**Background**

We make moulded toys on our own lines and want a remote-controlled toy humanoid robot for children of five and up. It is sold boxed with an infrared handset that we already make. The child drives it about the floor, has it dance and sing, and poses it by hand on a shelf. It is a low-priced toy, so cost weighs heavily in every choice. Our works has a moulding shop, tool room, presses, decorating and packing lines. Around it are the usual suppliers of wire goods, machined and cast parts, electronics, rubber and card.

**Goals**

- It goes forward and back, turns on the spot and dances, and its legs are seen to step while the body stays upright.
- It reaches at least 100 mm/s on fresh cells.
- Eyes and chest light up, and it plays songs.
- The head turns at least 40 degrees each way, and so does each forearm. The arms swing right round at the shoulder. All stay where the child leaves them.
- One set of cells lasts 4 hours of play.

**Constraints**

- 100,000 a year.
- At most 260 mm high, 210 mm wide and 100 mm deep with the arms down, and 550 g with cells.
- Supply of 4.5 V from standard AA cells, with at most 2 W drawn in normal play.
- It obeys the handset's 38 kHz infrared signal.
- It is used indoors on level, hard floors and tables.
- EN 71-1 and EN 62115 apply. The cells are reached only with a tool, and the fastener stays with its cover.
- Head, limbs and trim withstand a 90 N pull.
- One foot may be pushed 40 N forward or back while the other is held.
- A child will push the robot along by hand at up to 0.5 m/s, switched on or off, without harm to it.
- It survives a fall from a table, 0.75 m, onto a hard floor.

---

**1. What the toy has to withstand**

Driving is the light case. The robot weighs about 445 g, or 4.4 N. If rolling takes a tenth of that, each foot needs 0.22 N. The child's hands set the strength: 90 N on any limb, and 40 N on one foot with the other held.

**2. Gliding feet under swinging legs**

- Lifting the feet in turn would be true walking. The soles' inner edges lie 8.5 mm from the middle, so the body would have to sway further than that at every step. Turning would need yet another motion.
- Wheels under fixed legs are simpler, but nothing steps.
- I choose a motor and two wheels in each foot, under hips that swing freely. Both motors together drive straight, and opposed they spin the robot. Pulsed in turn, they send one foot ahead of the other.

**3. Flat soles, upright body**

With a rigid ankle, an 8 degree swing would lift the heel roller, 54 mm behind the axle, by 54 × sin 8° = 7.5 mm. So each leg gets a steel link inside it. Leg and link form a parallelogram 64 mm long and 13.5 mm wide, and the sole stays parallel to the pelvis.

Both legs could still lean the same way. An acetal lever on each hip therefore ends in a ball nose 24 mm above the axis, and a rocker joins the two noses. One leg goes forward as the other goes back, by 64 × sin 8° = 8.9 mm each.

For the 40 N push:

- Hip torque is 40 × 64 = 2,560 N mm, which puts 107 N on the nose.
- The lever's neck is 3.3 × 4 mm and sees 107 × 2.6 / 7.3 = 38 MPa. At the end of the swing the rocker also pushes sideways with 29 N, and the arm's root sees some 53 MPa. Acetal yields at about 60.
- The rocker's post takes both noses, 213 N. Standing free, its 3 mm web would see about 35 MPa, close to what ABS bears. Seats in both torso shells therefore hold the post's top.
- At the end of the stride, a slot in the thigh meets the link shaft with 2,560 / 13.5 = 190 N. On a 4 mm shaft and a 1.8 mm wall that is 26 MPa.

**4. One block for both hips**

A 5 mm shaft for the legs and a 4 mm shaft for the links run right across the pelvis, pressed into one ABS block. Separate stubs would leave the alignment to two thin shells. Each leg turns on its shaft in the lever's 11.9 mm bore and again in its outer shell. The lever is keyed 3 mm into the thigh and held by one screw.

A 90 N sideways pull at the ankle puts 90 × 64 = 5,760 N mm on the hip shaft, some 470 MPa if it bears this alone. Normalised C45 yields at about 340, so a harder temper must be specified.

**5. The drive in the foot**

- **Motor:** a flat-sided 130 motor with a slow winding gives 0.48 mN m at 3,700 rpm and 0.11 A. It lies lengthwise in the heel.
- **Reduction:** a worm of about 40 to 1 would be one stage, but it locks. A hand that leans on the robot and pushes would then load its teeth. I use a crown gear and two spur stages, each 10 to 34 teeth of module 0.5: 3.4³ = 39.3 to 1.
- **Torque:** 0.48 × 39.3 × 0.62 = 12 mN m at the wheels, with the efficiency assumed. The need is 0.22 N × 11.8 mm = 2.6 mN m.
- **Speed:** 3,700 / 39.3 = 94 rpm on 23.6 mm tyres gives 116 mm/s.
- **Jam:** the 0.32 A current limit gives about 44 mN m. That is 44 / 8.5 = 5.2 N on the last gear's teeth.
- **Stance:** the foot stands on two tyres and a heel roller. A toe roller, set 0.4 mm higher, catches it when it pitches forward.

**6. Joints that hold a pose**

Neck, shoulders, elbows and wrists share one joint: a flanged hollow spigot trapped between two shells, with a 1.5 mm rubber ring squeezed by 0.3 mm. Moulded stops limit neck and elbows to 45 degrees each way. At elbow and wrist, the smallest, 90 N on the 48 mm² of flange that bears is 1.9 MPa. That is a straight pull. Sideways at the hand, 50 mm below the elbow, it bends the elbow's hollow spigot with 4,500 N mm, or 98 MPa, and the shoulder's with some 82, if they bear it alone. ABS bears about 40, so both spigots need more section, or shell ends that meet early and take the load. An arm held out needs about 0.041 kg × 9.81 × 55 mm = 22 mN m. I expect several times that from the shoulder ring.

**7. Where the seams run**

Head, torso and arms part front and back, so that the swivels lie in the seam and are trapped as it closes. Legs, soles and gearboxes part left and right, so that shafts and pins run along the mould's pull and their bores need no slides.

**8. Cells, board and leads**

- Three AA cells give 4.5 V. They stand in a back bay 44.4 mm wide and 55.2 mm high.
- The door has two tongues and one waisted screw, which an E-clip keeps in the door.
- One board carries the infrared receiver, chest lamp, sound and motor bridges. The receiver looks out through the chest lens.
- Pushed at 0.5 m/s, a motor turns at some 15,900 rpm and generates about 10 V. The motor rail therefore lies behind a diode and is clamped.
- Motor leads pass through a notch in the pelvis and a window in the thigh that takes the plug. The eye lamp's lead goes up the hollow neck.

**9. Making**

At 100,000 a year moulds pay for nearly every piece.

- **Shells:** ABS, injection moulded, with most walls 1.6 to 2 mm and most ribs drafted. Left and right limbs are mirror images. Most screw bosses end in noses that locate the other half.
- **Silver trim, cuffs and soles:** ABS, moulded and sprayed. **Visor and chest lens:** frosted PC.
- **Gearbox, levers, rocker, wheels, rollers:** acetal, moulded. **Gears:** acetal and nylon in turn, so that unlike plastics mesh. **Tyres:** TPE.
- **Axle:** headed from wire with a collar, and knurled. **Hip and link shafts:** C45, pointed and knurled.
- **Links:** 1.5 mm steel, stamped. **Contacts:** 0.4 mm brass, stamped. **Springs:** coiled wire.
- **Bought:** motors, cells, speaker, switch, eye lamp, rubber rings, pins, and 41 tapping screws of 2.3 mm in two lengths, besides the door's.

**10. Assembly and service**

1. Press the pins into the gearbox case; load gears, motor, axle and link; close it and press on the wheels.
2. Set the foot upper on the gearbox, and close the sole round both and the rollers.
3. Screw the lever to the inner leg shell, hang the foot on its ankle pin, lay in the lead and close the leg.
4. Press both shafts into the hip block and push on the legs, leading each link onto its shaft through the thigh's slot. Add the rocker and cement the thigh covers.
5. Close hands and upper arms, then the forearms round them.
6. Fit contacts, switch, speaker and board to the back shell. Lay in hips and arms, plug in the leads, test, and close the chest with eight screws.
7. Build the head round the neck, then fit ears, helmet, cells and door.

The board is reached by opening the head, which holds both halves of the neck, and then the torso. A leg comes off only with the torso open, and refitting its link costs a new thigh cover.

**11. Check against the brief**

| Target | Verdict |
|---|---|
| Drive, turn, dance, step | to be tested, on hard floors and tables |
| 100 mm/s on fresh cells | met by calculation, 116; some 85 with 2.8 V left at the motor |
| Lights, songs, 38 kHz infrared | provided for on the board; range and loudness to be tested |
| Head and forearm 40 degrees | met, 45 |
| Shoulder right round | met, no stop |
| Pose held | to be tested |
| 4 hours | to be tested; 2 Ah / 0.3 A = 6.7 h |
| 260 × 210 × 100 mm | met with the arms down, 230 × 188 × 90 |
| 550 g | met by estimate, 445 |
| 4.5 V, 2 W | to be tested; three cells, 0.3 A × 4.5 V = 1.4 W expected |
| Cell access | tool needed, screw captive; EN 71-1 and EN 62115 to be tested |
| 90 N pull | open; the smallest swivels' flanges bear 1.9 MPa in a straight pull, but a sideways one may overload the arm spigots and hip shaft: change these, then test |
| 40 N on a foot | to be tested; the sums above cover lever, post and stop |
| Pushed by hand | motor rail clamped; to be tested |
| 0.75 m fall | to be tested |
| Low cost, 100,000 a year | not costed |

Weak spots I accept:

- Four pivots with 0.1 mm of play over 13.5 mm let the torso pitch by up to 1.7 degrees.
- Turning a dead motor from the wheels takes about 1.1 N a foot, near the tyres' grip, so a pushed robot may skid.
- There is no position sensor, so moves are only timed.

design.py (build123d, millimetres) builds the pieces and their assembly, and ends with product, the parts list, where each made piece names the folder of its shop programs. Its other words: bodies: what moves as one, the first standing still; joins: how the copies of a body hold; joints: a tree, each at 0 in the pose drawn; holds_by: the pair that keeps a setting, or hand, or load; stops: copies that meet at the end of a range; loops: pins that close a linkage; couples: gears, screws, belts and cables; rolls: how it runs on the floor; cables: drawn only; order: each copy with the way it comes from, and how far; show: about six seconds of the product at work; along: threaded on before the wire is fixed; yearly: how many are made in a year; spec: the ratings, loads, sizes and flows of such a product; turn: leaves its place by turning; drives: what moves each axis. Part 1 of 3:

FILE: design.py
"""Remote-controlled toy humanoid: moulded shells, a geared motor in each foot, and legs that shuffle on parallelograms."""
import math
from functools import cache

from build123d import *


# ---------------------------------------------------------------- axes (the robot faces -y; its left is +x)
NECK_Z, NECK_RANGE = 184.4, 45
SHOULDER_X, SHOULDER_Z = 30.9, 165
ELBOW_X, ELBOW_Z, ARM_SPLAY, ELBOW_RANGE = 60, 139, 15, 45
WRIST_U, WRIST_W = 2.8, -30.1  # in the forearm's frame: u outward, w up along the arm from the elbow
LEG_X, HIP_Z, KNEE, ANKLE_Z, STRIDE = 30.5, 98, (0, 72.5), 34, 8
HIP_Y, LINK_Y = -5, 8.5  # leg and link form a parallelogram as wide as the thigh allows, with the body's weight between its bars
HIP, ANKLE, LINK_TOP, LINK_FOOT = (HIP_Y, HIP_Z), (HIP_Y, ANKLE_Z), (LINK_Y, HIP_Z), (LINK_Y, ANKLE_Z)

# ---------------------------------------------------------------- moulding
WALL, TORSO_WALL, SOLE_WALL, BOX_WALL = 1.8, 2.0, 1.6, 1.4
SKIN_DRAFT, END_DRAFT, RIB_DRAFT, PIN_DRAFT, SHUT_OFF = 0.035, 0.02, 0.012, 0.01, 0.06  # slopes; the last where steel shuts on steel
LINE_WIDTH, LINE_DEPTH = 0.7, 0.35
PLAY, END_PLAY, CEMENT = 0.3, 0.2, 0.05
PIVOT_PLAY, PRESS, LEAD_IN = 0.1, 0.02, 0.4  # on steel pins and shafts; a pressed hub holds by the knurl, and is strained by 1% at most
PEG_D = 2.4

# Bosses for 2.3 mm tapping screws
PILOT_D, CLEAR_D, BOSS_D, PILOT_DEPTH = 1.9, 2.6, 4.8, 16
WELL_D, WELL_BOSS_D, WELL_SEAT = 5.0, 7.6, 2.4
NOSE_D, NOSE = 4.4, 0.9

# Swivels with a rubber friction ring, dry in shoulders and elbows, greased in neck and wrists
NECK_R, SHOULDER_R, ELBOW_R = 6, 5, 4
FLANGE, FLANGE_RISE, SOCKET_WALL = 1.6, 1.7, 1.9
RING_CORD, RING_SQUEEZE = 1.5, 0.3
RING_RIB = FLANGE + 2 * END_PLAY
STUB_END = RING_RIB + 3
NECK_LUG, ELBOW_LUG_R = (7, 13), 7.2  # width and reach; radius

# ---------------------------------------------------------------- head
# Rows: z, half width, depth of the face, depth of the back
HEAD_ROWS = [(172, 18, 23, 16), (183, 20.8, 24, 18.5), (195, 20.8, 24.5, 21), (205, 20.3, 23.5, 20.5)]
CROWN = 11
CHIN = [(0, 230), (30, 230), (30, 182.9), (12, 182.9), (0, 176.3)]
NAPE = [(0, 230), (30, 230), (30, 182.9), (0, 182.9)]
VISOR, VISOR_LAND = [(0, 203), (15.5, 206.6), (15.5, 203), (14.5, 198), (10.8, 192), (0, 187.8)], 14.1
VISOR_DOTS, VISOR_DOT_D, VISOR_DOT_PITCH = [(198, 5), (195.3, 4), (192.6, 1)], 2.2, 3.2  # rows of dimples inside it: z, count
CHEEK = [(17, 198.5), (15.3, 197.6), (11.9, 192.2), (13.5, 191.9), (13.7, 183.4), (15.5, 183.4), (16, 191), (18, 196)]
JAW_ROWS = [(0, 26.3, 187.3, 28.4, 184, 27.3, 177.5), (6.5, 24.3, 189.4, 25.5, 187, 24.8, 181), (12.8, 20.3, 191.3, 21, 190, 20.8, 184.5)]  # x, then depth and z of top, ridge and foot
EAR_Z, EAR_X, EAR_R, EAR_CAP_R, EAR_STEM_D, EAR_SEAT = 197.8, 21.2, 12.7, 7.7, 4.8, 3.25
HEAD_SCREWS = [(-14, 195), (14, 195)]
HELMET_Z, HELMET_SCREW, HELMET_TAB = 199, (0, 203), (9, 1.9)
HELMET_FEET, HELMET_FOOT_D = [(-7, -12), (7, -12), (-7, 11), (7, 11)], 3
HELMET_ROWS = [(199, 24.9, 33.2, 28), (206, 24.6, 31.3, 27.6), (211, 24.2, 28.6, 27.2), (215, 23.3, 25.8, 26.3), (218.5, 20.8, 22.7, 23), (222, 17, 18.7, 16.8)]  # as HEAD_ROWS
HELMET_DOME, HELMET_VENT_Z = 6.2, 213
HELMET_VENTS = [[(16.9, 12.5), (18.3, 9), (25, 10.5), (23.6, 14.8)], [(14.6, 17.3), (16.3, 13.8), (23, 16.1), (20, 22)]]
BROW, HELMET_TAIL = [(0, 200.8), (40, 217)], [(-10, 200), (-4, 210.6), (1, 211.2), (10, 209.9), (40, 206)]  # the lower edge: (x, z) in front, (y, z) behind
CREST = [(0, -40), (7, -40), (7.8, -28), (9.5, -22), (12, -14), (13.8, -3), (13, 8), (10.5, 19), (9, 24.2), (0, 25.9)]
CREST_RAIL = [(7.4, -26.5), (8.9, -21.8), (11.4, -14), (13.2, -3), (10.3, -3), (8.5, -14.5), (5.8, -25.5)]
CREST_LINES = [[(-4.8, -26.6), (0, -28.8), (4.8, -26.6)], [(-7.6, -14.5), (0, -15.5), (7.6, -14.5)]]
CREST_T, CREST_LIFT, CREST_TAIL_Z, CREST_PEGS = 1.7, 2, 217.3, [(0, -10), (0, 10)]
LAMP_Z, LAMP_Y = 196, 2

# ---------------------------------------------------------------- torso
# Rows: z, half width, depth in front, depth behind
TRUNK_ROWS = [(113, 26.5, 16, 16), (120, 27.2, 17.2, 17), (127, 27.2, 17.5, 17), (133, 28.7, 19.3, 17.5), (140, 32.3, 22.3, 18.5), (146, 34, 23.6, 19), (153, 34.1, 23.8, 19), (160, 34.1, 22.8, 19)]
TRUNK_TOP = 181.3
PELVIS_ROWS = [(87.5, 18.6, 13.5, 15), (95, 18.6, 15.5, 16.5), (105, 18.6, 16.5, 16.8), (118, 17, 13, 13)]
BELT_ROWS = [(96, 27, 18, 18), (105, 30, 19, 18.5), (114, 32.5, 19.6, 19), (126, 32.7, 19, 19)]
BUCKLE_ROWS = [(78, 16, 12.5, 10), (88, 17, 18, 11), (100, 18, 21.5, 12), (112, 18, 22.3, 12), (126, 18, 20, 12)]
BELT = [(0, 116), (12, 116), (18.5, 117), (25, 119.5), (30, 122), (35, 121), (35, 116), (29, 111.3), (19, 104.9), (9, 99), (0, 99)]
BUCKLE = [(0, 122), (10.5, 121), (13, 113.5), (10.7, 107), (11, 97.5), (8.5, 87), (7, 82), (0, 81.5)]
OVAL = [(0, 112.5), (4.3, 112), [(4.3, 112), (6.8, 106), (6.4, 100), (3.5, 95.5)], (0, 94)]
BELT_LINE = [(13.5, 113.3), (19, 114.5), (25, 117), (31, 119.3)]
SHIELD = [(0, 167.8), (5, 167.5), [(5.7, 165), (11, 170), (15, 176), (16.5, 187)], [(31.5, 187), (30.7, 171), (27.7, 159), (23, 149), (17, 140), (10.5, 134), (0.5, 131.7)]]
COLLAR_OUT = [(29.8, 188), (29.1, 176.5), (27.5, 168), (24.7, 161), (20.5, 152), (16, 144.5), (9.5, 139.3), (0, 137.5)]
COLLAR_IN = [(23.6, 188), (23, 177.5), (21.3, 171.5), (17.6, 166)]
LENS_SIDE = [(17.2, 165.5), (16.6, 159.5), (15.2, 150), (12.3, 144.8), (7, 142), (0, 141)]
LENS_TOP = [(15, 167), (11.5, 164), (6, 162), (0, 161.5)]
CHEST_WINDOW = [(0, 159.5), (13.5, 160.5), (12.5, 150), (9, 145.5), (0, 143.5)]
SHIELD_PROUD, COLLAR_PROUD, LENS_PROUD = 0.8, 2.2, 2.8
COLLAR_PEGS = [(-22.3, 162), (22.3, 162)]
RIB_PLATE = [(38, 138.8), (23.5, 144), (21, 139.5), (34, 130)]
WAIST_PLATE = [(31, 124), (21, 122.5), (19.5, 119), (24, 120.3), (31, 122.6)]
RIB_LINES = [[(28, 131), (20.5, 133.3), (14.5, 135.6)], [(27.5, 127.5), (18.5, 130), (11, 132.4)]]
BELLY_LINE = [(8.3, 132), (11, 130.3), (11, 126), (7, 124.5), (7, 122.3)]
NAVEL = (0, 126.7)
TORSO_SCREWS = [(way * x, z) for x, z in ((19.5, 174.5), (28.6, 146), (27.4, 116), (9.4, 87.2)) for way in (-1, 1)]  # shoulders, chest, and above and below the hips

# Battery bay for three AA cells (IEC R6)
PACK_HALF, PACK_Z, PACK_H = 25.6, (109.3, 180), 25.6
BAY_HALF, BAY_Z, BAY_FLOOR, BAY_WALL = 22.2, (114, 169.2), 8.6, 1.6
CORNER_WEB_X, WAIST_WEB_Z = 16.5, (116, 134)  # where the webs in the pack's upper corners begin, and the span of those beside the bay
CELL_PITCH, CELL_D, CELL_LENGTH = 14.7, 14.3, 50.3
CELL_Y = BAY_FLOOR + CELL_D / 2 + 0.1
DOOR, DOOR_SCREW, DOOR_EAR = 1.6, (-7, 174), 3.8
# The door's screw is captive: an E-clip (DIN 6799, 1.9) on its waist lies behind the door and can't pass the thread
CAPTIVE_D, CAPTIVE_L, CAPTIVE_PILOT_D, WAIST_D, WAIST_L = 2.6, 12, 2.1, 1.9, 7.2
KEEPER_D, KEEPER_T = 4.5, 0.5
TONGUE_W, TONGUE_REACH = 4, 2.1
CONTACT_T, CONTACT_W, CONTACT_H, TAG_W, TAG_L = 0.4, 10, 12, 3, 5
CONTACT_CORNER, CONTACT_EYE_D, TAG_GRIP, TAG_BARB = 0.6, 1.2, 0.06, 0.25
CONTACT_Z = (BAY_Z[0], BAY_Z[1] - CONTACT_T)
SPRING_D, SPRING_WIRE = 4.8, 0.5
SPRING_LENGTH = BAY_Z[1] - BAY_Z[0] - 2 * CONTACT_T - CELL_LENGTH
# Speaker, switch and board
SPEAKER_Z, SPEAKER_D, SPEAKER_Y, POD_H = 100.3, 23, 18.4, 21.4
SWITCH_AT, SWITCH_Y, SWITCH_BODY, SWITCH_KNOB, SWITCH_THROW, SWITCH_PITCH, SWITCH_PINS = (7, 174.4), 23.8, (12.7, 6.6, 6.4), 3.9, 2.2, 4.7, 3.5  # an SS12D10
BOARD_Z, BOARD_Y, BOARD_SIZE, BOARD_T, BOARD_HOLES = 149, -2, (46, 34), 1.6, [(-19.5, 13.5), (19.5, -13.5)]
BOARD_CORNER, BOARD_HOLE_D = 2, 2.7
# Place on the board, and pitch: each kind of lead has a plug that fits no other's socket
SOCKETS = {"battery": (17.3, 12.8, 2.5), "left motor": (5.5, -13, 2), "right motor": (-5.5, -13, 2), "speaker": (-12.3, -13.3, 1.5), "eye lamp": (-8.5, 12.8, 1.25)}
WIRE_D, EYE_DROP = 0.9, 1.6 - TAG_L

# Hips. One bearing block carries both steel shafts and the rocker's post; the torso's shells clamp it
HIP_SHAFT_D, HIP_SHAFT_L, LINK_SHAFT_D, LINK_SHAFT_L, SHAFT_POINT, SHAFT_KNURL = 5, 72, 4, 70, 0.8, 10
HIP_TUBE_D, LINK_TUBE_D, HIP_WEB, HIP_SEAT_X, SEAT_RIB = 8.6, 7.2, 3, 7.4, 1.6
LEVER_X, LEVER_T, LEVER_ARM, LEVER_NOSE_D = 10.4, 4, 24, 5
LEVER = [(0, LEVER_ARM), (1.65, LEVER_ARM), (1.65, LEVER_ARM - 2.6), (3.3, LEVER_ARM - 8), (5, 6), (5, -1.5), (2.2, -4.8), (0, -4.8)]  # about the hip's axis
HUB_D, HIP_KEY, HIP_KEY_W, HIP_SCREW_DROP = 8.4, 3, 4.8, 7  # hub and key lie this deep in the thigh
ROCKER_Z, ROCKER_T, ROCKER_PRONG, ROCKER_POST_D, ROCKER_POST_FLATS = HIP_Z + LEVER_ARM, 4, 3.4, 6, 4.4
POST_SEAT_Z = ROCKER_Z + ROCKER_T / 2 + PLAY
ROCKER_RATIO = math.degrees(math.atan(LEVER_ARM * math.sin(math.radians(STRIDE)) / (LEVER_X + LEVER_T / 2))) / STRIDE
HIP_WINDOW = [(1, 103.1), (-7, 102.6), (-9.7, 100), (-9.6, 89.5), (-8.1, 87.9), (1, 87.3)]  # (y, z), in the chest shell
THIGH_FACE = 11.2  # from the leg's parting
HUB_END = LEG_X - THIGH_FACE + HIP_KEY
WIRE_WINDOW, WIRE_CLIP = (0.3, 5.1, 94.6, 101.4), (7, 52, 7)  # the first passes the motor's plug; the second is y, z and its distance from the parting
# The link, from its lower eye: y, z and the radius of each corner. Its shank is set forward, to pass through the knee
LINK_T, LINK_L = 1.5, HIP_Z - ANKLE_Z
LINK = [(-2.8, -2.8, 2.6), (2.8, -2.8, 2.6), (2.8, 5, 5), (0, 30, 5), (0, 49, 5), (3.6, LINK_L - 3, 5), (3.6, LINK_L + 3.6, 3.4), (-3.6, LINK_L + 3.6, 3.4), (-4.2, 49, 5), (-4.2, 30, 5)]

# ---------------------------------------------------------------- arms
# Rows: x, from z, to z, depth
PAD_ROWS = [(34.5, 145, 179.5, 15.3), (44, 144.5, 184.2, 16.3), (52, 143, 185, 16.3), (60, 141, 181.8, 14.8)]
PAD = [(30, 138), (42.5, 138), (46, 154.5), (49, 160.5), (53.5, 165.3), (56.5, 165), (62.5, 161.5), (70, 159), (76, 159), (76, 192), (30, 192)]
PAD_BAND = [(66, 187), (62, 180.5), (57, 172.5), (46.5, 168.5), (44.5, 170), (35.8, 169.7), (35.8, 173.6), (43, 174), (50.5, 177), (54.5, 184), (56.5, 188)]
PAD_RIM = [(58, 172.3), (70, 166.5), (75, 164), (75, 159.7), (70, 159.7), (62.8, 162.2), (56.7, 165.7), (53.3, 166), (50, 168.8), (57.3, 171.6)]
PAD_PLATE = [(42.5, 167.5), (35.8, 167.2), (35.8, 155.3), (36.8, 155), (44, 163.5)]
PAD_RIVET = (45.5, 166.3)
# Rows in the forearm's frame: w, from u, to u, depth
BICEPS_ROWS = [(0.4, -7.8, 7.2, 7.4), (8, -9, 7.8, 8.4), (15, -11.5, 8.6, 10.4), (22, -12, 10.2, 12)]
UPPER_ARM_SCREWS = [(46, 173), (55.5, 153)]
FOREARM_ROWS = [(-32, -17.5, 23, 19.6), (-24, -17, 21.6, 18.4), (-16, -16, 19, 16.3), (-8, -13.8, 15.8, 13.6), (-0.6, -10.8, 13.1, 11)]
ELBOW_ROWS = [(-18, -11, 10.5, 13.2), (-9, -10.3, 9.8, 11.8), (0, -9.5, 9.3, 9.6)]
SPIKE_ROWS = [(-13, 5, 16.6, 9.5), (-6, 7.6, 15.6, 8.6), (0, 8.8, 14.2, 6.8), (5, 9.2, 12.9, 4.8), (9.3, 9.4, 11.8, 2.8)]
SCOOP = [(30, 5), (7.8, 5), [(7.6, -4), (6.5, -9), (2.5, -12.5), (-3, -13.2), (-7.8, -10), (-9.2, -4)], (-9.3, 5), (-30, 5), (-30, -40), (30, -40)]
SCOOP_FOOT = [*SCOOP[:2], [(7.2, -2.5), (5.2, -6.5), (2, -9.2), (-3, -9.4), (-7.2, -7.2), (-9, -2.5)], *SCOOP[3:]]
SCOOP_BEVEL = (10.5, 15.5)  # the depths between which its edge runs out from the one outline to the other
FOREARM_PLATE = [(17, -3), (13, -8), (12.7, -14.5), (9.8, -20.3), (5.5, -20.8), (2.2, -26.5), (3, -31.2), (28, -31.2), (28, -3)]
FOREARM_LINE = [(1.3, -14), (5, -19.8)]
FOREARM_SCREWS = [(-7, -19), (12, -19)]
CUFF_TOP, CUFF_BOTTOM, CUFF_R, CUFF_BOTTOM_R, WRIST_COLLAR_R = -32.3, -42.4, 21.3, 17.3, 6
# The claw, from fingertip to thumb: outer edge, inner edge, depth
CLAW_ROWS = [((6.5, -71.8), (-1, -61.5), 10.8), ((14.3, -68), (0.8, -59), 12.3), ((18.9, -58.5), (1.9, -55.7), 13.2), ((18.8, -42), (1.5, -52.6), 13.6),
             ((3.5, -33), (-0.4, -51), 13.2), ((-12.3, -40), (-2.8, -51.7), 10.8), ((-14.6, -51), (-4.3, -54.5), 7.8), ((-12, -58.8), (-4.8, -59), 5.8)]
WRIST_CUT = [(-30, CUFF_BOTTOM - 0.4), (30, CUFF_BOTTOM - 0.4), (30, -80), (-30, -80)]
HAND_BAND = [(24, -58.5), (16.5, -57.2), (9.3, -56.2), (7.4, -53), (5.9, -47.5), (2.7, -43.6), (-7.7, -43.6), (-10.2, -44.6), (-18, -45.8), (-18, -52.6), (-5, -54.4), (2.9, -58.4), (8.6, -60.4), (24, -64.5)]
KNUCKLE = [(24, -48.3), (14, -49.5), (13, -53), (14, -55), (24, -55.7)]
HAND_SCREWS = [(9.3, -61.5)]

# ---------------------------------------------------------------- legs
# Rows: z, from y, to y, width outward, width inward, fullness
SHIN_ROWS = [(7, -22.5, 28, 26.2, 24, 2.9), (20, -22.3, 28, 26.1, 23.8, 2.9), (32, -20.3, 27, 25.3, 22.6, 2.8), (42, -16, 24, 22.3, 20.5, 2.6), (54, -10.8, 18.5, 16.8, 18.8, 2.5),
             (62, -8.2, 13.7, 12.8, 16.4, 2.5), (69, -7.3, 11, 9.6, 11.5, 2.7), (83, -7.3, 10.6, 8.6, 9.6, 3)]
THIGH_ROWS = [(77.5, -8.8, 11.5, 10.5, 11, 3.6), (85, -10.3, 13, 10.9, 11.1, 3.6), (92, -11.8, 14.3, 11.5, 11.1, 3.6), (98, -12.2, 14.6, 11.6, 11, 3.4)]
THIGH_DOME = 10.5
KNEE_CAP_ROWS = [(61, -10.4, 2, 7.5, 9), (63.5, -10.6, 2, 9.8, 11.3), (76.7, -9.8, 2, 5.5, 7.3)]
KNEE_GUARD_ROWS = [(49.7, -14.6, -6, 2.6, 3.2), (52, -14.6, -6, 4, 4.3), (60, -13.4, -4, 4.6, 5.2), (66.8, -12.2, -4, 2.7, 3.4)]
KNEE_BOSS_D, KNEE_BOSS_ROOT_D, KNEE_BOSS_OUT, KNEE_BOSS_IN, KNEE_NOTCHES = 9.8, 13.2, 12, 16.4, 10
SHIN_RIVET = (2.3, -13.1, 48.1)  # from the parting, y, z
HEM = [(-34, 37), (-21, 31.6), (-7.6, 17.5), (-4, 12), (1.5, 11), (11, 13), (15.5, 23.5), (22, 30.5), (36, 35.5), (36, 120), (-34, 120)]
HEM_BAND = [(-30, 48), (-17, 40.3), (-7, 31.8), (-6.6, 8), (-30, 8)]
SHIN_PLATE = [(0, 46), (6.8, 45.3), (8, 43), (9.3, 20), (0, 20)]
CALF_PLATE = [(0, 57), (7, 56), (11, 42), (0, 39)]
FIN = [(-1, 66), (4.5, 66), (12.5, 38), (16, 23), (12, 8), (-5.6, 8), (-5.8, 32)]
FIN_SPINE = [(0.5, 65), (3, 65), (8.5, 38), (-2, 37.3)]
LOUVRE_Z, LOUVRE_PITCH, LOUVRES = 22.5, 3.4, 4
LOUVRE_FRAME = [(-2.7, 35.5), (9, 36), (12.5, 22), (9.5, 16), (2, 14.3), (-2.7, 17.5)]
CALF_SHELL = [(-17, 56), (-9, 44.5), (-0.5, 41.5), (8, 43.5), (22, 55), (22, 67), (-17, 67)]
ANKLE_SHELL = [(-6, 28), (1, 26.3), (9, 27), (11, 40), (-0.5, 39.5), (-6, 41)]
SHIN_LINES = [[(-11.2, 52.5), (-10.3, 48.5), (-7.5, 41)], [(14, 53), (15.6, 46), (14.8, 39)]]
THIGH_COVER_Z, THIGH_COVER_X, THIGH_COVER_T = (88.6, 104.4), 3, 1.6
THIGH_COVER_PEGS = [(2.4, 91.5), (2.4, 101)]
THIGH_LINE = [(-11, 85), (14, 85)]
LEG_SCREWS = [KNEE, (-11.5, 38.3), (19, 38.3)]
ANKLE_PIN_D, ANKLE_PIN_L, ANKLE_BOSS_D = 3, 28, 6

# ---------------------------------------------------------------- feet
# Rows: z, from y, to y, half width
SOLE_ROWS = [(1.2, -39.6, 47.2, 21.2), (3.5, -41, 48.6, 22), (8, -40.6, 48.3, 21.8), (14, -38.4, 46.8, 20.8), (21, -35, 44.4, 19.6)]
UPPER_ROWS = [(10.2, -37.1, 45.5, 19.25), (14, -35.7, 44.4, 18.55), (19, -33.1, 43, 17.8), (22.6, -29.6, 41.4, 17.2), (25, -23.8, 38.8, 15.7), (26.6, -16.3, 32.5, 12.8)]
FOOT_FULLNESS = 2.9
SOLE_RIM = [(-50, 19.5), (-26, 15.5), (-22.3, 12.6), (-6, 12.4), (-3, 14), (22, 14), (26, 12.8), (30, 15.5), (55, 21.5), (55, -5), (-50, -5)]
SOLE_LINES = [[(-42, 12.6), (-27, 11.6), (-23, 8.8), (-6, 8.4), (-2.5, 11.3), (9, 9.5), (26, 5), (28, 2.5)], [(-42, 4.4), (-8, 3.8), (-6, 7)], [(32, 12), (49, 13.6)]]
SOLE_SCREWS = [(-35, 6), (42.9, 11.4)]
UPPER_INSIDE_ROWS = [(9.5, -35.7, 44, 17.8), (14, -34, 42.8, 16.95), (19, -31.3, 41.4, 16.25), (22.2, -27.9, 39.9, 15.7), (24.1, -22.3, 37.2, 14.6), (25.2, -16, 32.5, 12.3)]
UPPER_EDGE, UPPER_TOP, INSTEP_TOP, INSTEP_END, INSTEP_WALL, INSTEP_DRAFT = 10.3, UPPER_ROWS[-1][0], 31.5, -8, 1.3, 0.1
UPPER_OPENING = [(0, 23.8), (7.2, 23.8), (9.7, 21.3), (9.7, -11.5), (8.6, -14.2), (7.2, -15.1), (4, -15.8), (0, -16.1)]

# Drive
MODULE, PINION_TEETH, WHEEL_TEETH, SHIFT, BACKLASH = 0.5, 10, 34, 0.25, 0.12
STAGE = WHEEL_TEETH / PINION_TEETH
CENTRES = MODULE * (PINION_TEETH + WHEEL_TEETH) / 2
TYRE_D, TYRE_W, TYRE_EDGE, RIM_D, WHEEL_X = 23.6, 3.4, 1.1, 19, 9.5
TYRE_STRETCH, RIM_BEAD = 0.6, 0.25
AXLE, CROWN_PIN = (-12, TYRE_D / 2), (0, 13.5)
_gap = math.dist(AXLE, CROWN_PIN)
_lift = math.sqrt(CENTRES**2 - _gap**2 / 4) / _gap
SPUR_PIN = ((AXLE[0] + CROWN_PIN[0]) / 2 - (CROWN_PIN[1] - AXLE[1]) * _lift, (AXLE[1] + CROWN_PIN[1]) / 2 + (CROWN_PIN[0] - AXLE[0]) * _lift)
AXLE_D, PIN_D, GEAR_PIN_L, PINION_PRESS = 2.5, 2, 16, 0.015
AXLE_SEAT_D, AXLE_COLLAR, WHEEL_FLOOR = 2.8, (3.8, 0.8), 1  # the gear is pressed against the collar, and each wheel until its floor meets the axle's end
AXLE_HALF = WHEEL_X + TYRE_W - WHEEL_FLOOR
GEAR_ROOM, BOX_HALF, MOTOR_ROOM = 5.5, 7.2, 11.6
CROWN_BACK, CROWN_R, SPUR_FACE, AXLE_GEAR_FACE = -5.4, (8.1, 9.4), (-1.3, 1.3), (2.3, 4.9)
MOTOR_Y, MOTOR_D, MOTOR_FLATS, MOTOR_L, MOTOR_SHAFT = 11.4, 20.1, 15.1, 25, 6.5  # an FA-130 can
MOTOR_BOSS, MOTOR_TAIL = (6.15, 1.7), (9.9, 2.3)
PINION_BORE = MOTOR_SHAFT - MOTOR_BOSS[1] - END_PLAY  # it is blind, and stops on the shaft's end
PINION_L = PINION_BORE + 0.8
TERMINAL_X, TERMINAL_AT = 2.5, 22.3  # on the upper flat, from the middle and from the front face
BOX_OUTLINE = [(-19.5, 1.2), (-22.8, 7.5), (-26.3, 10.6), (-26.3, 14.4), (-21, 19.5), (-18.1, 22.5), (-16.8, 27.3), (-12.6, 31.3), (-8.8, 32.4), (-8, 35.4), (-6.4, 37.1), (-2.5, 38.3), (12.5, 38.3), (13, 29), (18.8, 27),
               (18.8, 21), (MOTOR_Y - 0.1, 21), (MOTOR_Y - 0.1, 5), (8.5, 1.2)]
BOX_SCREWS, BOX_SEAT = [(-23.6, 12.5), (4.8, 25.3), (15.8, 24.7)], BOX_HALF - 0.8  # the heads are sunk, clear of the tyre
BOX_PEGS, BOX_PEG_D = [(15, 7.6), (31, 7.6)], 2.6
INSTEP_SEAT = 24.7  # the top of the gearbox's front wall, which carries the foot upper and keeps it off the tyres
ROLLER_D, ROLLER_L, ROLLER_HUB_R, ROLLER_PIN_L = 7, 12, 1.8, 18
TOE_LIFT = 0.4  # the foot stands on its tyres and heel roller; the toe roller only catches it when it pitches forward
ROLLERS = [(-27.5, ROLLER_D / 2 + TOE_LIFT), (42, ROLLER_D / 2)]
GATE_RECESS, GEAR_GATE_R = 0.5, 5.7  # a gated face lies this far behind the face that runs


# ---------------------------------------------------------------- modelling helpers
def both_ways(points):
    """A symmetric outline from its right half, top to bottom; inner lists are smooth runs."""
    flip = lambda p: [flip(q) for q in p[::-1]] if isinstance(p, list) else (-p[0], p[1])
    return [*points, *(flip(p) for p in points[::-1] if isinstance(p, list) or p[0])]


def flipped(points):
    return [flipped(p) if isinstance(p, list) else (-p[0], p[1]) for p in points]


def pair(points):
    return [points, flipped(points)]


def oblong(u0, u1, v0, v1, corner=0.0):
    if not corner:
        return [(u0, v0), (u1, v0), (u1, v1), (u0, v1)]
    return [(u0 + corner, v0), (u1 - corner, v0), (u1, v0 + corner), (u1, v1 - corner), (u1 - corner, v1), (u0 + corner, v1), (u0, v1 - corner), (u0, v0 + corner)]


def beside(points, gap, closed=True):
    """The points moved outward (or to the right of an open line) by gap, with mitred corners."""
    if closed and sum(a[0] * b[1] - b[0] * a[1] for a, b in zip(points, points[1:] + points[:1])) < 0:
        gap = -gap
    moved, count = [], len(points)
    for k, p in enumerate(points):
        legs = [(points[k - 1], p)] * (closed or k > 0) + [(p, points[(k + 1) % count])] * (closed or k < count - 1)
        first, last = (Vector(b[1] - a[1], a[0] - b[0]).normalized() for a, b in (legs[0], legs[-1]))
        step = (first + last) * (gap / max(1 + first.dot(last), 0.3))
        moved.append((p[0] + step.X, p[1] + step.Y))
    return moved


def strip(line):
    return beside(line, LINE_WIDTH / 2, False) + beside(line, -LINE_WIDTH / 2, False)[::-1]


def form(rows, start=None, end=None, across="v"):
    """A sculpted body, as sections. A row is (place, from, to, height on the first side, height on the second, fullness):
    fullness 2 is an ellipse, 5 nearly square, 0 flat facets. With across=None a row begins with its two ends, (u, v) and (u, v).
    start, end: None is open, 0 a flat end, (length, share) a round one whose tip keeps that share of the width."""
    lay = {"v": lambda s, a, b, *rest: (a, s, b, s, *rest), "u": lambda s, a, b, *rest: (s, a, s, b, *rest), None: lambda a, b, *rest: (*a, *b, *rest)}[across]
    return tuple(lay(*row) for row in rows), start, end


def evenly(rows, count, by_height):
    """Rows at even steps, on curves that pass through the given ones and never overshoot them."""
    steps = [max(math.dist(a[:2], b[:2]), math.dist(a[2:4], b[2:4]), abs(a[4] - b[4]) * by_height) for a, b in zip(rows, rows[1:])]
    rates = [[(v - u) / h for u, v in zip(a, b)] for a, b, h in zip(rows, rows[1:], steps)]
    slopes = [rates[0], *([2 * p * q / (p + q) if p * q > 0 else 0 for p, q in zip(a, b)] for a, b in zip(rates, rates[1:])), rates[-1]]
    spaced = []
    for i in range(count):
        s, k = i * sum(steps) / (count - 1), 0
        while k < len(steps) - 1 and s > steps[k]:
            s, k = s - steps[k], k + 1
        t, h = s / steps[k], steps[k]
        spaced.append([(1 + 2 * t) * (1 - t) ** 2 * a + t * (1 - t) ** 2 * h * p + t * t * (3 - 2 * t) * b + t * t * (t - 1) * h * q
                       for a, b, p, q in zip(rows[k], rows[k + 1], slopes[k], slopes[k + 1])])
    return spaced


def grown(shape, side, grow, by_height):
    """A form's rows (u0, v0, u1, v1, height, fullness) for one side, moved out by grow, with their ends closed."""
    given, start, end = shape
    given = [(Vector(*r[:2]), Vector(*r[2:4]), r[4 if side > 0 else 5], r[6]) for r in given]
    rows = []
    for k, (a, b, height, full) in enumerate(given):
        before, after, chord = given[max(k - 1, 0)], given[min(k + 1, len(given) - 1)], (b - a).normalized()
        runs = [after[i] - before[i] for i in (0, 1)]
        reach = [grow * min(run.length / max(run.cross(chord).length, 1e-6), 1.7) for run in runs]
        rise = (after[2] - before[2]) / ((runs[0] + runs[1]) / 2).cross(chord).length
        rows.append((a - chord * reach[0], b + chord * reach[1], height + grow * min(math.hypot(1, rise), 1.7), full))
    for how in (start, end):
        a, b, height, full = rows[0]
        out = (b - a).cross(Vector(0, 0, 1)).normalized()
        out *= math.copysign(1, out.dot(a + b - rows[1][0] - rows[1][1]))
        if how:
            length, share = how
            step = max(out.dot(a + b - rows[1][0] - rows[1][1]) / 2, 1e-6)
            narrowing, sinking = (min(now - was, 0) / step / now for now, was in (((b - a).length, (rows[1][1] - rows[1][0]).length), (height, rows[1][2])))
            for f in (0.98, 0.92, 0.82, 0.7, 0.55, 0.4, 0.25, 0.1):
                far = (length + grow) * math.sqrt(1 - f * f)
                middle, half = (a + b) / 2 + out * far, (b - a) / 2 * (share + (1 - share) * f) / (1 - narrowing * far * (1 - share))
                rows.insert(0, (middle - half, middle + half, height * f / (1 - sinking * far), full))
        else:
            shift = out * (grow if how == 0 else -grow / 2)
            rows[0] = (a + shift, b + shift, height, full)
        rows.reverse()
    rows = [(a.X, a.Y, b.X, b.Y, height, full) for a, b, height, full in rows]
    return evenly(rows, 6 + len(given) + 8 * bool(start) + 8 * bool(end), by_height) if rows[0][5] else rows


FACETS = ((-1, 0), (-0.8, 0.85), (-0.55, 1), (0.8, 1), (1, 0))


@cache
def arch(full):
    """Points of a section, evenly spaced from (-1, 0) over (0, 1) to (1, 0)."""
    radius = lambda t: (abs(math.cos(t)) ** full + abs(math.sin(t)) ** full) ** (-1 / full)
    return [(-radius(t) * math.cos(t), radius(t) * math.sin(t)) for t in (math.pi * k / 20 for k in range(21))]


class Half:
    """One side of a mould's parting plane: u and v lie in the plane, and heights run along the pull."""

    def __init__(self, plane, side):
        self.plane, self.side, self.pull = plane, side, plane.z_dir * side

    def at(self, u, v, height=0.0):
        return self.plane.origin + self.plane.x_dir * u + self.plane.y_dir * v + self.pull * height

    def sections(self, shape, grow, past):
        """For each row: its middle, the way to one end, the way to the crown, and its fullness."""
        rows, frames = grown(shape, self.side, grow, bool(past)), []
        middles = [self.at((r[0] + r[2]) / 2, (r[1] + r[3]) / 2, -past) for r in rows]
        for k, (u0, v0, u1, v1, height, full) in enumerate(rows):
            half = (self.at(u1, v1) - self.at(u0, v0)) / 2
            onward = half.cross(self.pull).normalized()
            onward *= math.copysign(1, onward.dot(middles[min(k + 1, len(rows) - 1)] - middles[max(k - 1, 0)]))
            frames.append((middles[k], half, (self.pull + onward * (END_DRAFT * (1 - 2 * k / (len(rows) - 1)) * bool(past))) * (height + past), full))
        return frames

    @cache
    def body(self, shape, grow=0.0):
        """A form's solid on this side, grown all round, skinned through its sections; it reaches a little past the parting."""
        frames = self.sections(shape, grow, 0.8 - grow / 8)
        if not frames[0][3]:
            return Solid.make_loft([Wire.make_polygon([middle + half * x + up * y for x, y in FACETS]) for middle, half, up, _ in frames], ruled=True)
        grid = [[middle + half * (x * (1 - y * min(SKIN_DRAFT * up.length / half.length, 0.3))) + up * y for x, y in arch(full)] for middle, half, up, full in frames]
        skin = Face.make_surface_from_array_of_points(grid, tol=0.04, min_deg=3, max_deg=3)
        edges = skin.edges().sort_by(lambda edge: (edge.position_at(0.5) - self.plane.origin).dot(self.pull))
        chords = [Edge.make_line(edge.position_at(0), edge.position_at(1)) for edge in edges[2:]]
        return Solid(Shell([skin, *(Face(Wire(ends)) for ends in zip(edges[2:], chords)), Face(Wire([*edges[:2], *chords]))])).fix()

    @cache
    def whole(self, shape, grow=0.0):
        """A form's solid on both sides, lofted in one; for pieces that are pulled along their rows."""
        wires = []
        for here, there in zip(self.sections(shape, grow, 0), Half(self.plane, -self.side).sections(shape, grow, 0)):
            arcs = [[middle + half * (way * x) + up * y for x, y in arch(full)] for way, (middle, half, up, full) in ((1, here), (-1, there))]
            wires.append(Wire([Edge.make_spline(arc, [self.pull * (b - a).dot(self.pull) for a, b in (arc[:2], arc[-2:])], parameters=list(range(len(arc))), scale=False) for arc in arcs]))
        return Solid.make_loft(wires)

    def lumps(self, lumps, grow=0.0):
        """The bodies of a shell: each a form, or a form cut to an outline."""
        return [s for shape, outline in lumps for s in ((self.body(shape, grow) & self.block(outline, grow=grow)) if outline else self.body(shape, grow)).solids()]

    def wire(self, outline, height, grow=0.0):
        runs = [p if isinstance(p, list) else [p] for p in outline]
        corners = [p for run in runs for p in run]
        corners = [p for k, p in enumerate(corners) if p != corners[k - 1]]
        place = dict(zip(corners, (self.at(*p, height) for p in beside(corners, grow))))
        edges = []
        for run, following in zip(runs, runs[1:] + runs[:1]):
            if len(run) > 1:
                edges.append(Edge.make_spline([place[p] for p in run]))
            if run[-1] != following[0]:
                edges.append(Edge.make_line(place[run[-1]], place[following[0]]))
        return Wire(edges)

    def block(self, outline, low=-3.0, high=36.0, grow=0.0, true_at=15.0, draft=RIB_DRAFT):
        """An outline drawn along the pull, true to size at one height and narrower above it (wider, with a negative draft)."""
        return Solid.make_loft([self.wire(outline, h, grow + (true_at - h) * draft) for h in (low, high)], ruled=True)

    def pocket(self, outline, low=-3.0, high=36.0, grow=0.0, true_at=15.0):
        return self.block(outline, low, high, grow, true_at, -RIB_DRAFT)

    def rib(self, outline, low=-3.0, high=36.0):
        """A rib that stands on the inside of a shell: true to size at the parting, thicker at its root."""
        return self.pocket(outline, low, high, true_at=0)

    def post(self, u, v, d, low, high, draft=0.0):
        """A round pin or hole along the pull, d across at its low end."""
        base = Plane(self.at(u, v, low), x_dir=self.plane.x_dir * 0.8 + self.plane.y_dir * 0.6, z_dir=self.pull)
        if draft:
            return Solid.make_cone(d / 2, d / 2 + draft * (high - low), high - low, base)
        return Solid.make_cylinder(d / 2, high - low, base)

    def bore(self, u, v, d, mouth, end):
        """A straight hole for a pin or shaft, with a lead-in at its low end."""
        return self.post(u, v, d, mouth, end) + self.post(u, v, d + 2 * LEAD_IN + 0.2, mouth - 0.1, mouth + LEAD_IN, -1)

    def turned(self, profile, origin, way):
        """A profile of (radius, length) points turned about an axis that lies in the parting."""
        start, axis = self.at(*origin), (self.at(*way) - self.at(0, 0)).normalized()
        return Solid.revolve(Face(Wire.make_polygon([start + axis * s - self.pull * r for r, s in profile])), 360, Axis(start, axis))

    def rod(self, d, origin, way, start, end):
        return self.turned([(0, start), (d / 2, start), (d / 2, end), (0, end)], origin, way)

    def behind(self, height=0.0):
        """All that lies on the other side of the parting."""
        return self.block(oblong(-300, 300, -300, 300), -100, height, draft=0)

    def panels(self, shape, proud, *outlines):
        """Armour plates that stand proud of a form's skin."""
        return [s for outline in outlines for s in (self.body(shape, proud) & self.block(outline)).solids()]

    def recesses(self, shape, floor, *outlines):
        """Tools that sink outlines down to the form's skin grown by floor."""
        return [s for outline in outlines for s in (self.pocket(outline, low=0.4) - self.body(shape, floor)).solids()]

    def grooves(self, shape, level, *lines):
        """Tools for panel lines in the form's skin grown by level."""
        return self.recesses(shape, level - LINE_DEPTH, *map(strip, lines))

    def layer(self, shape, low, high, outline):
        """A cover that lies on a form's skin."""
        return (self.body(shape, high) & self.block(outline, true_at=22)) - self.lifted(self.body(shape, low))

    def lifted(self, solid):
        """What a cover is cemented to, moved off by the cement's gap."""
        return solid.translate(self.pull * CEMENT)

    def pilot(self, u, v, mouth, depth=PILOT_DEPTH):
        """The tapered hole for a tapping screw, from the height of its mouth."""
        return self.post(u, v, PILOT_D, mouth - 0.1, mouth + depth, -RIB_DRAFT)

    def screw_bosses(self, places):
        return [self.post(*p, BOSS_D, -3, 36, RIB_DRAFT) - self.pilot(*p, -NOSE) for p in places]

    def boss_noses(self, places):
        """The bosses' ends, which stand past the parting and locate the other half."""
        return [self.post(*p, NOSE_D, -NOSE, 0) - self.pilot(*p, -NOSE) for p in places]

    def well_bosses(self, places, grow=0.0):
        return [self.post(*p, WELL_BOSS_D + 2 * grow, -3 if not grow else WELL_SEAT + grow, 36, RIB_DRAFT) for p in places]

    def wells(self, places):
        """Recesses for the screws' heads, with their through holes and the seats for the noses."""
        return [self.post(*p, WELL_D, WELL_SEAT, 37, RIB_DRAFT) + self.post(*p, CLEAR_D, 0, WELL_SEAT + 1) + self.post(*p, NOSE_D + PLAY, -1, NOSE) for p in places]

    def spigot(self, r, origin, way, root):
        """A hollow swivel's outside: journal, flange and the stub for the friction ring; length 0 is the socket's inner face."""
        a, b = END_PLAY, END_PLAY + FLANGE
        return self.turned([(0, -root), (r, -root), (r, a), (r + FLANGE_RISE, a + 0.05), (r + FLANGE_RISE, b - 0.05), (r, b), (r, STUB_END - 0.4), (r - 0.4, STUB_END), (0, STUB_END)], origin, way)

    def socket_ribs(self, width, origin, way):
        """The two ribs that hold a spigot's flange between them."""
        along = Vector(*way).normalized()
        spot = lambda s, t: (origin[0] + along.X * s - along.Y * t, origin[1] + along.Y * s + along.X * t)
        return [self.rib([spot(a, -width / 2), spot(b, -width / 2), spot(b, width / 2), spot(a, width / 2)]) for a, b in ((-SOCKET_WALL, 0), (RING_RIB, STUB_END))]

    def socket_bore(self, r, origin, way, outside):
        """The bore through both ribs, with the seat that squeezes the friction ring."""
        bore, seat, floor = r + PLAY / 2, r + RING_CORD - RING_SQUEEZE, RING_RIB + RING_CORD + 0.2
        return self.turned([(0, -outside), (bore, -outside), (bore, RING_RIB - 0.5), (seat, RING_RIB - 0.5), (seat, floor), (bore, floor + 0.05), (bore, STUB_END + 0.5), (0, STUB_END + 0.5)], origin, way)


def united(*solids):
    return solids[0].fuse(*solids[1:]) if len(solids) > 1 else solids[0]


def mirrored(piece):
    with BuildPart() as other:
        add(piece.mirror(Plane.YZ))
    return other.part


FRONT, BACK = Half(Plane.XZ, 1), Half(Plane.XZ, -1)
OUTER, INNER = Half(Plane.YZ, 1), Half(Plane.YZ, -1)
TOP, FLOOR = Half(Plane.XY.offset(HELMET_Z), 1), Half(Plane.XY, 1)


# ---------------------------------------------------------------- head
FACE = form([(z, -w, w, front, back, 1.8) for z, w, front, back in HEAD_ROWS], None, (CROWN, 0.1))
SKULL = form([(z, -w, w, front, back, 2.1) for z, w, front, back in HEAD_ROWS], None, (CROWN, 0.1))
HELMET = form([(z, -w, w, front, back, 1.8) for z, w, front, back in HELMET_ROWS], None, (HELMET_DOME, 0))
UP, ACROSS = (0, 1), (1, 0)


def stop_offset(lug, angle):
    """How far from the middle a stop stands that a lug meets after turning by angle."""
    return lug[1] * math.sin(math.radians(angle)) + lug[0] / 2 * math.cos(math.radians(angle))


def head_bodies(half, grow=0.0):
    x, r = EAR_X - 0.1 + grow, EAR_R - 1.5 + grow
    seats = half.turned([(0, -x), (r, 0.3 - x), (r, x - 0.3), (0, x)], (0, EAR_Z), ACROSS)
    return half.body(FACE if half is FRONT else SKULL, grow) + seats


def head_edge(half):
    return half.pocket(both_ways(CHIN if half is FRONT else NAPE), true_at=0)


def helmet_tab(low=0.9, high=40, grow=0.0):
    """It hangs from the helmet, between the two head shells."""
    wide, thick = HELMET_TAB
    return TOP.pocket(oblong(-wide / 2, wide / 2, -thick / 2, thick / 2), low, high, grow, true_at=0.9)


def head_notches(half):
    """Half holes for the ear caps' stems and the helmet's tab."""
    stems = [half.rod(EAR_STEM_D + 2 * CEMENT, (0, EAR_Z), (way, 0), EAR_X - 3, EAR_X + 0.4) for way in (-1, 1)]
    return [*stems, helmet_tab(0, 18, 0.05)]


def head_shell(half, outside, inside, holes):
    """What both head shells share: ear seats, and the floor and rib that hold the neck."""
    with BuildPart() as shell:
        add(head_bodies(half))
        if outside:
            add(outside)
        add(head_bodies(half, -WALL).cut(*half.socket_ribs(50, (0, NECK_Z), UP), *inside), mode=Mode.SUBTRACT)
        add(head_edge(half), mode=Mode.INTERSECT)
        add([half.socket_bore(NECK_R, (0, NECK_Z), UP, 3), *head_notches(half), *holes], mode=Mode.SUBTRACT)
        add(half.behind(), mode=Mode.SUBTRACT)
    return shell.part


def eye_window():
    return FRONT.pocket([(-10.5, 202.5), (0, 199.8), (10.5, 202.5), (10.5, 196), (8, 193), (0, 190.3), (-8, 193), (-10.5, 196)], low=12, true_at=22)


@cache
def make_face_shell():
    reach = stop_offset(NECK_LUG, NECK_RANGE)
    stops = [FRONT.block(oblong(*sorted((way * reach, way * (reach + 1.4))), NECK_Z - 1, NECK_Z + 3), true_at=7, draft=-RIB_DRAFT) for way in (-1, 1)]
    with BuildPart() as shell:
        add(head_shell(FRONT, FRONT.panels(FACE, 1.3, *pair(CHEEK)), stops + FRONT.screw_bosses([*HEAD_SCREWS, HELMET_SCREW]), [eye_window()]))
        add(FRONT.boss_noses(HEAD_SCREWS))
    return shell.part


@cache
def make_head_back_shell():
    # The lamp stands in a slit tube, which lets its wires out
    holder = BACK.post(0, LAMP_Z, 7.8, LAMP_Y - 1, 36, RIB_DRAFT) - BACK.post(0, LAMP_Z, 5.9, 0, LAMP_Y + 1) - BACK.post(0, LAMP_Z, 4.8, 0, 37, -RIB_DRAFT)
    holder -= BACK.block(oblong(-1.3, 1.3, LAMP_Z - 6, LAMP_Z), high=LAMP_Y + 9, true_at=5)
    screws = [*HEAD_SCREWS, HELMET_SCREW]
    return head_shell(BACK, [], [holder, *BACK.well_bosses(screws)], BACK.wells(screws))


@cache
def make_visor():
    dots = [FRONT.post((k - (count - 1) / 2) * VISOR_DOT_PITCH, z, VISOR_DOT_D, VISOR_LAND, 30) for z, count in VISOR_DOTS for k in range(count)]
    with BuildPart() as visor:
        add(FRONT.layer(FACE, 0, 1.4, both_ways(VISOR)))
        add([dot & FRONT.body(FACE, LINE_DEPTH) for dot in dots], mode=Mode.SUBTRACT)
        add(FRONT.behind(VISOR_LAND), mode=Mode.SUBTRACT)
    return visor.part


def jaw_block():
    rows = [(-r[0], *r[1:]) for r in JAW_ROWS[:0:-1]] + JAW_ROWS
    return Solid.make_loft([Wire.make_polygon([(x, -14, top + 0.3), (x, -a, top), (x, -b, ridge), (x, -c, foot), (x, -14, foot - 0.3)]) for x, a, top, b, ridge, c, foot in rows], ruled=True)


@cache
def make_jaw_guard():
    with BuildPart() as jaw:
        add(jaw_block())
        add(FRONT.lifted(FRONT.body(FACE)), mode=Mode.SUBTRACT)
    return jaw.part


def under_helmet(lift=0.0):
    """All that lies below the helmet's lower edge."""
    brow = FRONT.block(both_ways([*BROW, (40, 180), (0, 180)]), -45, 45, draft=0)
    return (brow + OUTER.block([*HELMET_TAIL, (40, 185), (-10, 185)], -35, 35, draft=0)).translate((0, 0, lift))


def helmet_screw_hole(length):
    return BACK.post(*HELMET_SCREW, CLEAR_D, -1.3, length)

@cache
def make_helmet():
    crown = lambda y: TOP.lifted(FRONT.body(FACE) if y < 0 else BACK.body(SKULL))
    posts = [TOP.post(x, y, HELMET_FOOT_D, 9, 40, RIB_DRAFT) - crown(y) for x, y in HELMET_FEET]
    with BuildPart() as helmet:
        add(FRONT.whole(HELMET))
        add([TOP.pocket(vent, low=HELMET_VENT_Z - HELMET_Z) - FRONT.whole(HELMET, -0.7) for one in HELMET_VENTS for vent in pair(one)], mode=Mode.SUBTRACT)
        add(FRONT.whole(HELMET, -WALL).cut(*posts, helmet_tab()), mode=Mode.SUBTRACT)
        add([under_helmet().cut(helmet_tab(), *posts), helmet_screw_hole(1.3), *(TOP.post(*p, PEG_D + 2 * CEMENT, 15, 40) for p in CREST_PEGS)], mode=Mode.SUBTRACT)
    return helmet.part


def under_crest():
    return under_helmet(CREST_LIFT) + OUTER.block([(8, 190), (9, CREST_TAIL_Z), (44, CREST_TAIL_Z), (44, 190)], -33, 33, draft=0)


@cache
def make_crest():
    pegs = [TOP.post(*p, PEG_D, 23.5, 40) for p in CREST_PEGS]
    lines = [TOP.pocket(strip(line), low=5, true_at=22) - FRONT.whole(HELMET, CREST_T - LINE_DEPTH) for line in CREST_LINES]
    with BuildPart() as crest:
        add(FRONT.whole(HELMET, CREST_T) & TOP.block(both_ways(CREST), true_at=22))
        add([FRONT.whole(HELMET, CREST_T + 0.8) & TOP.block(rail) for rail in pair(CREST_RAIL)])
        add(lines, mode=Mode.SUBTRACT)
        add(TOP.lifted(FRONT.whole(HELMET)).cut(*pegs), mode=Mode.SUBTRACT)
        add(under_crest(), mode=Mode.SUBTRACT)
    return crest.part


@cache
def make_ear_ring():
    with BuildPart() as ring:
        with BuildSketch(Plane.XZ):
            with BuildLine():
                ThreePointArc((EAR_R, 0), (EAR_R - 1.4, 3.3), (EAR_CAP_R + 0.5, 4.8))
                Polyline((EAR_CAP_R + 0.5, 4.8), (EAR_CAP_R + 0.2, 3.2), (EAR_STEM_D / 2 + 0.15, 3.2), (EAR_STEM_D / 2 + 0.15, 1.8), (EAR_R - 2.6, 1.8), (EAR_R - 1.9, 0), (EAR_R, 0))
            make_face()
        revolve(axis=Axis.Z)
        add(FLOOR.pocket(strip([(-EAR_R - 1, 0), (EAR_R + 1, 0)]), low=3.3, true_at=4) - ring.part.translate((0, 0, -LINE_DEPTH)), mode=Mode.SUBTRACT)
    return ring.part


@cache
def make_ear_cap():
    with BuildPart() as cap:
        with BuildSketch(Plane.XZ):
            with BuildLine():
                Polyline((0, EAR_SEAT + 1), (1, EAR_SEAT + 1), (1.1, -2.6), (EAR_STEM_D / 2 - 0.3, -2.6), (EAR_STEM_D / 2, -2.2), (EAR_STEM_D / 2, 0), (EAR_STEM_D / 2 + 0.05, EAR_SEAT), (EAR_CAP_R, EAR_SEAT), (EAR_CAP_R - 0.3, 5.3), (5.9, 5.6), (5.7, 6.1))
                TangentArc((0, 6.8), (5.7, 6.1), tangent=(1, 0))
                Line((0, 6.8), (0, EAR_SEAT + 1))
            make_face()
        revolve(axis=Axis.Z)
    return cap.part


# ---------------------------------------------------------------- torso
def centred(rows, full):
    return [(z, -w, w, front, back, full) for z, w, front, back in rows]


TRUNK = form(centred(TRUNK_ROWS, 3.2), (6.5, 0.64), (TRUNK_TOP - TRUNK_ROWS[-1][0], 0.92))
PELVIS = form(centred(PELVIS_ROWS, 5.5), (4.5, 0.45), 0)
BUCKLE_FORM, BELT_FORM = form(centred(BUCKLE_ROWS, 2.6), 0, 0), form(centred(BELT_ROWS, 2.7), 0, 0)
TORSO = [(TRUNK, None), (PELVIS, None), (BELT_FORM, both_ways(BELT)), (BUCKLE_FORM, both_ways(BUCKLE))]
CELL_X = (-CELL_PITCH, 0, CELL_PITCH)
TONGUE_X = (-CELL_PITCH / 2, CELL_PITCH / 2)


def through(right):
    """One smooth run from a right half that ends on the middle line."""
    return [*right, *((-x, z) for x, z in right[-2::-1])]


def torso_bodies(half, grow=0.0):
    bodies = half.lumps(TORSO, grow)
    if half is BACK:
        pack = oblong(-PACK_HALF, PACK_HALF, *PACK_Z, 4)
        bodies.append(Solid.make_loft([half.wire(pack, h, grow + out) for h, out in ((-1.5, 0.4), (PACK_H - 1.2 + grow / 2, 0), (PACK_H + grow, -1.2 - grow / 2))], ruled=True))
        bodies.append(half.post(0, SPEAKER_Z, SPEAKER_D + 2 * (TORSO_WALL + grow) + 0.8, -1.3, POD_H + grow, -RIB_DRAFT))
    return united(*bodies)


def cradle(at, d, mouth, x0, x1):
    """A U-shaped seat along x for a tube whose axis passes through at, (y, z); it opens toward y = mouth."""
    (y, z), r = at, d / 2
    wide, way = r + 3 * RIB_DRAFT * abs(mouth - y), math.copysign(1, y - mouth)
    flanks = Wire.make_polygon([(x0, y, z - r), (x0, mouth, z - wide), (x0, mouth, z + wide), (x0, y, z + r)], close=False)
    return Solid.extrude(Face(Wire([*flanks.edges(), Edge.make_three_point_arc((x0, y, z + r), (x0, y + way * r, z), (x0, y, z - r))])), (x1 - x0, 0, 0))


def torso_notches(half):
    """Open notches in the pelvis, in front for the hip levers and behind as seats for the link shaft, with room for the wires; and the way up the neck."""
    x0, x1 = LEVER_X + LEVER_T, LEG_X - THIGH_FACE
    hips = [side.block(HIP_WINDOW, x0, x1, draft=0) for side in (OUTER, INNER)] if half is FRONT else [cradle(LINK_TOP, LINK_SHAFT_D, -1, way * x0, way * x1) for way in (1, -1)]
    return [*hips, half.rod(2 * (NECK_R - WALL), (0, NECK_Z), UP, -8, STUB_END + 0.4)]


def post_seat(half, low, high):
    """A rib with a half-round seat for the top of the rocker's post; it also keeps the rocker down."""
    rib = half.rib(oblong(-ROCKER_POST_D, ROCKER_POST_D, POST_SEAT_Z, POST_SEAT_Z + SEAT_RIB), low, high)
    return rib - FLOOR.post(0, HIP_Y, ROCKER_POST_D, POST_SEAT_Z - 1, POST_SEAT_Z + SEAT_RIB + 1)


def neck_post(half):
    return half.spigot(NECK_R, (0, NECK_Z), UP, NECK_Z - TRUNK_TOP + 1.2)


def shoulder_bores(half):
    return [half.socket_bore(SHOULDER_R, (way * SHOULDER_X, SHOULDER_Z), (-way, 0), 3.8) for way in (-1, 1)]


def torso_shell(half, outside, sunk, inside, holes):
    """What both torso shells share: neck post, shoulder sockets and hip notches."""
    ribs = [rib for way in (-1, 1) for rib in half.socket_ribs(19, (way * SHOULDER_X, SHOULDER_Z), (-way, 0))]
    with BuildPart() as shell:
        add(torso_bodies(half))
        add([neck_post(half), *outside])
        if sunk:
            add(sunk, mode=Mode.SUBTRACT)
        add(torso_bodies(half, -TORSO_WALL).cut(*ribs, *inside), mode=Mode.SUBTRACT)
        add([*shoulder_bores(half), *torso_notches(half), *holes], mode=Mode.SUBTRACT)
        add(half.behind(), mode=Mode.SUBTRACT)
    return shell.part


def chest_holes():
    return [FRONT.pocket(both_ways(CHEST_WINDOW), low=17, true_at=23), *(FRONT.post(*p, PEG_D + 2 * CEMENT, 13, 30) for p in COLLAR_PEGS)]


@cache
def make_chest_shell():
    shield = [*SHIELD[:-1], through([*SHIELD[-1][:-1], (0, SHIELD[-1][-1][1])]), *both_ways(SHIELD[:-1])[len(SHIELD) - 1:]]
    plates = FRONT.panels(TRUNK, SHIELD_PROUD, shield) + FRONT.panels(TRUNK, 1.2, *pair(RIB_PLATE)) + FRONT.panels(TRUNK, 0.7, *pair(WAIST_PLATE))
    plates += FRONT.panels(BUCKLE_FORM, 1.5, both_ways(OVAL))
    lines = FRONT.grooves(TRUNK, 0, *(line for one in (*RIB_LINES, BELLY_LINE) for line in pair(one))) + FRONT.grooves(BELT_FORM, 0, *pair(BELT_LINE))
    lines.append(Solid.make_sphere(2, Plane(FRONT.at(*NAVEL, 19))))
    # Seats for the hip bearing, and ribs that keep the levers from being pulled out
    seats = [FRONT.rib(outline, low=1.5) - cradle(HIP, HIP_TUBE_D, 0, -LEVER_X, LEVER_X) for outline in pair(oblong(HIP_SEAT_X, HIP_SEAT_X + SEAT_RIB, HIP_Z - 9.5, HIP_Z + 7))]
    seats.append(post_seat(FRONT, END_PLAY - HIP_Y, 36))
    thrust = [FRONT.rib(outline) for outline in pair(oblong(LEVER_X + LEVER_T + PLAY, LEG_X - THIGH_FACE + 2, HIP_Z + 4, HIP_Z + 7))]
    with BuildPart() as shell:
        add(torso_shell(FRONT, plates, lines, [*seats, *thrust, *FRONT.screw_bosses(TORSO_SCREWS)], chest_holes()))
        add(FRONT.boss_noses(TORSO_SCREWS))
        add(FRONT.block(oblong(-NECK_LUG[0] / 2, NECK_LUG[0] / 2, NECK_Z + END_PLAY + 0.2, NECK_Z + END_PLAY + FLANGE - 0.2), NECK_R + 0.5, NECK_LUG[1], true_at=NECK_LUG[1]))
    return shell.part


def door_outline(ear):
    half, top, x = BAY_HALF + 0.9, BAY_Z[1] + 0.4, DOOR_SCREW[0]
    lug = both_ways([(DOOR_EAR, top), (DOOR_EAR, ear - 1), (DOOR_EAR - 1, ear)])
    return [(-half, top), (-half, BAY_Z[0] - 0.4), (half, BAY_Z[0] - 0.4), (half, top), *((x + u, z) for u, z in lug)]


def bay(grow=0.0):
    """The cells' bay and the door's rebate."""
    return [BACK.pocket(oblong(-BAY_HALF, BAY_HALF, *BAY_Z), BAY_FLOOR - grow, grow=grow, true_at=BAY_FLOOR),
            BACK.pocket(door_outline(PACK_Z[1] + 3), PACK_H - DOOR - grow, grow=grow + 0.2, true_at=PACK_H)]


def tongue_gaps():
    return [BACK.block(oblong(x - TONGUE_W / 2 - 0.3, x + TONGUE_W / 2 + 0.3, BAY_Z[0] - TONGUE_REACH - 0.3, BAY_Z[0] + 0.1), 5, PACK_H - DOOR + 0.3, true_at=PACK_H, draft=SHUT_OFF)
            for x in TONGUE_X]


def switch_seat():
    (x, z), (wide, high, deep) = SWITCH_AT, SWITCH_BODY
    return BACK.block(oblong(x - wide / 2, x + wide / 2, z - high / 2, z + high / 2), SWITCH_Y - deep, SWITCH_Y, CEMENT, SWITCH_Y)
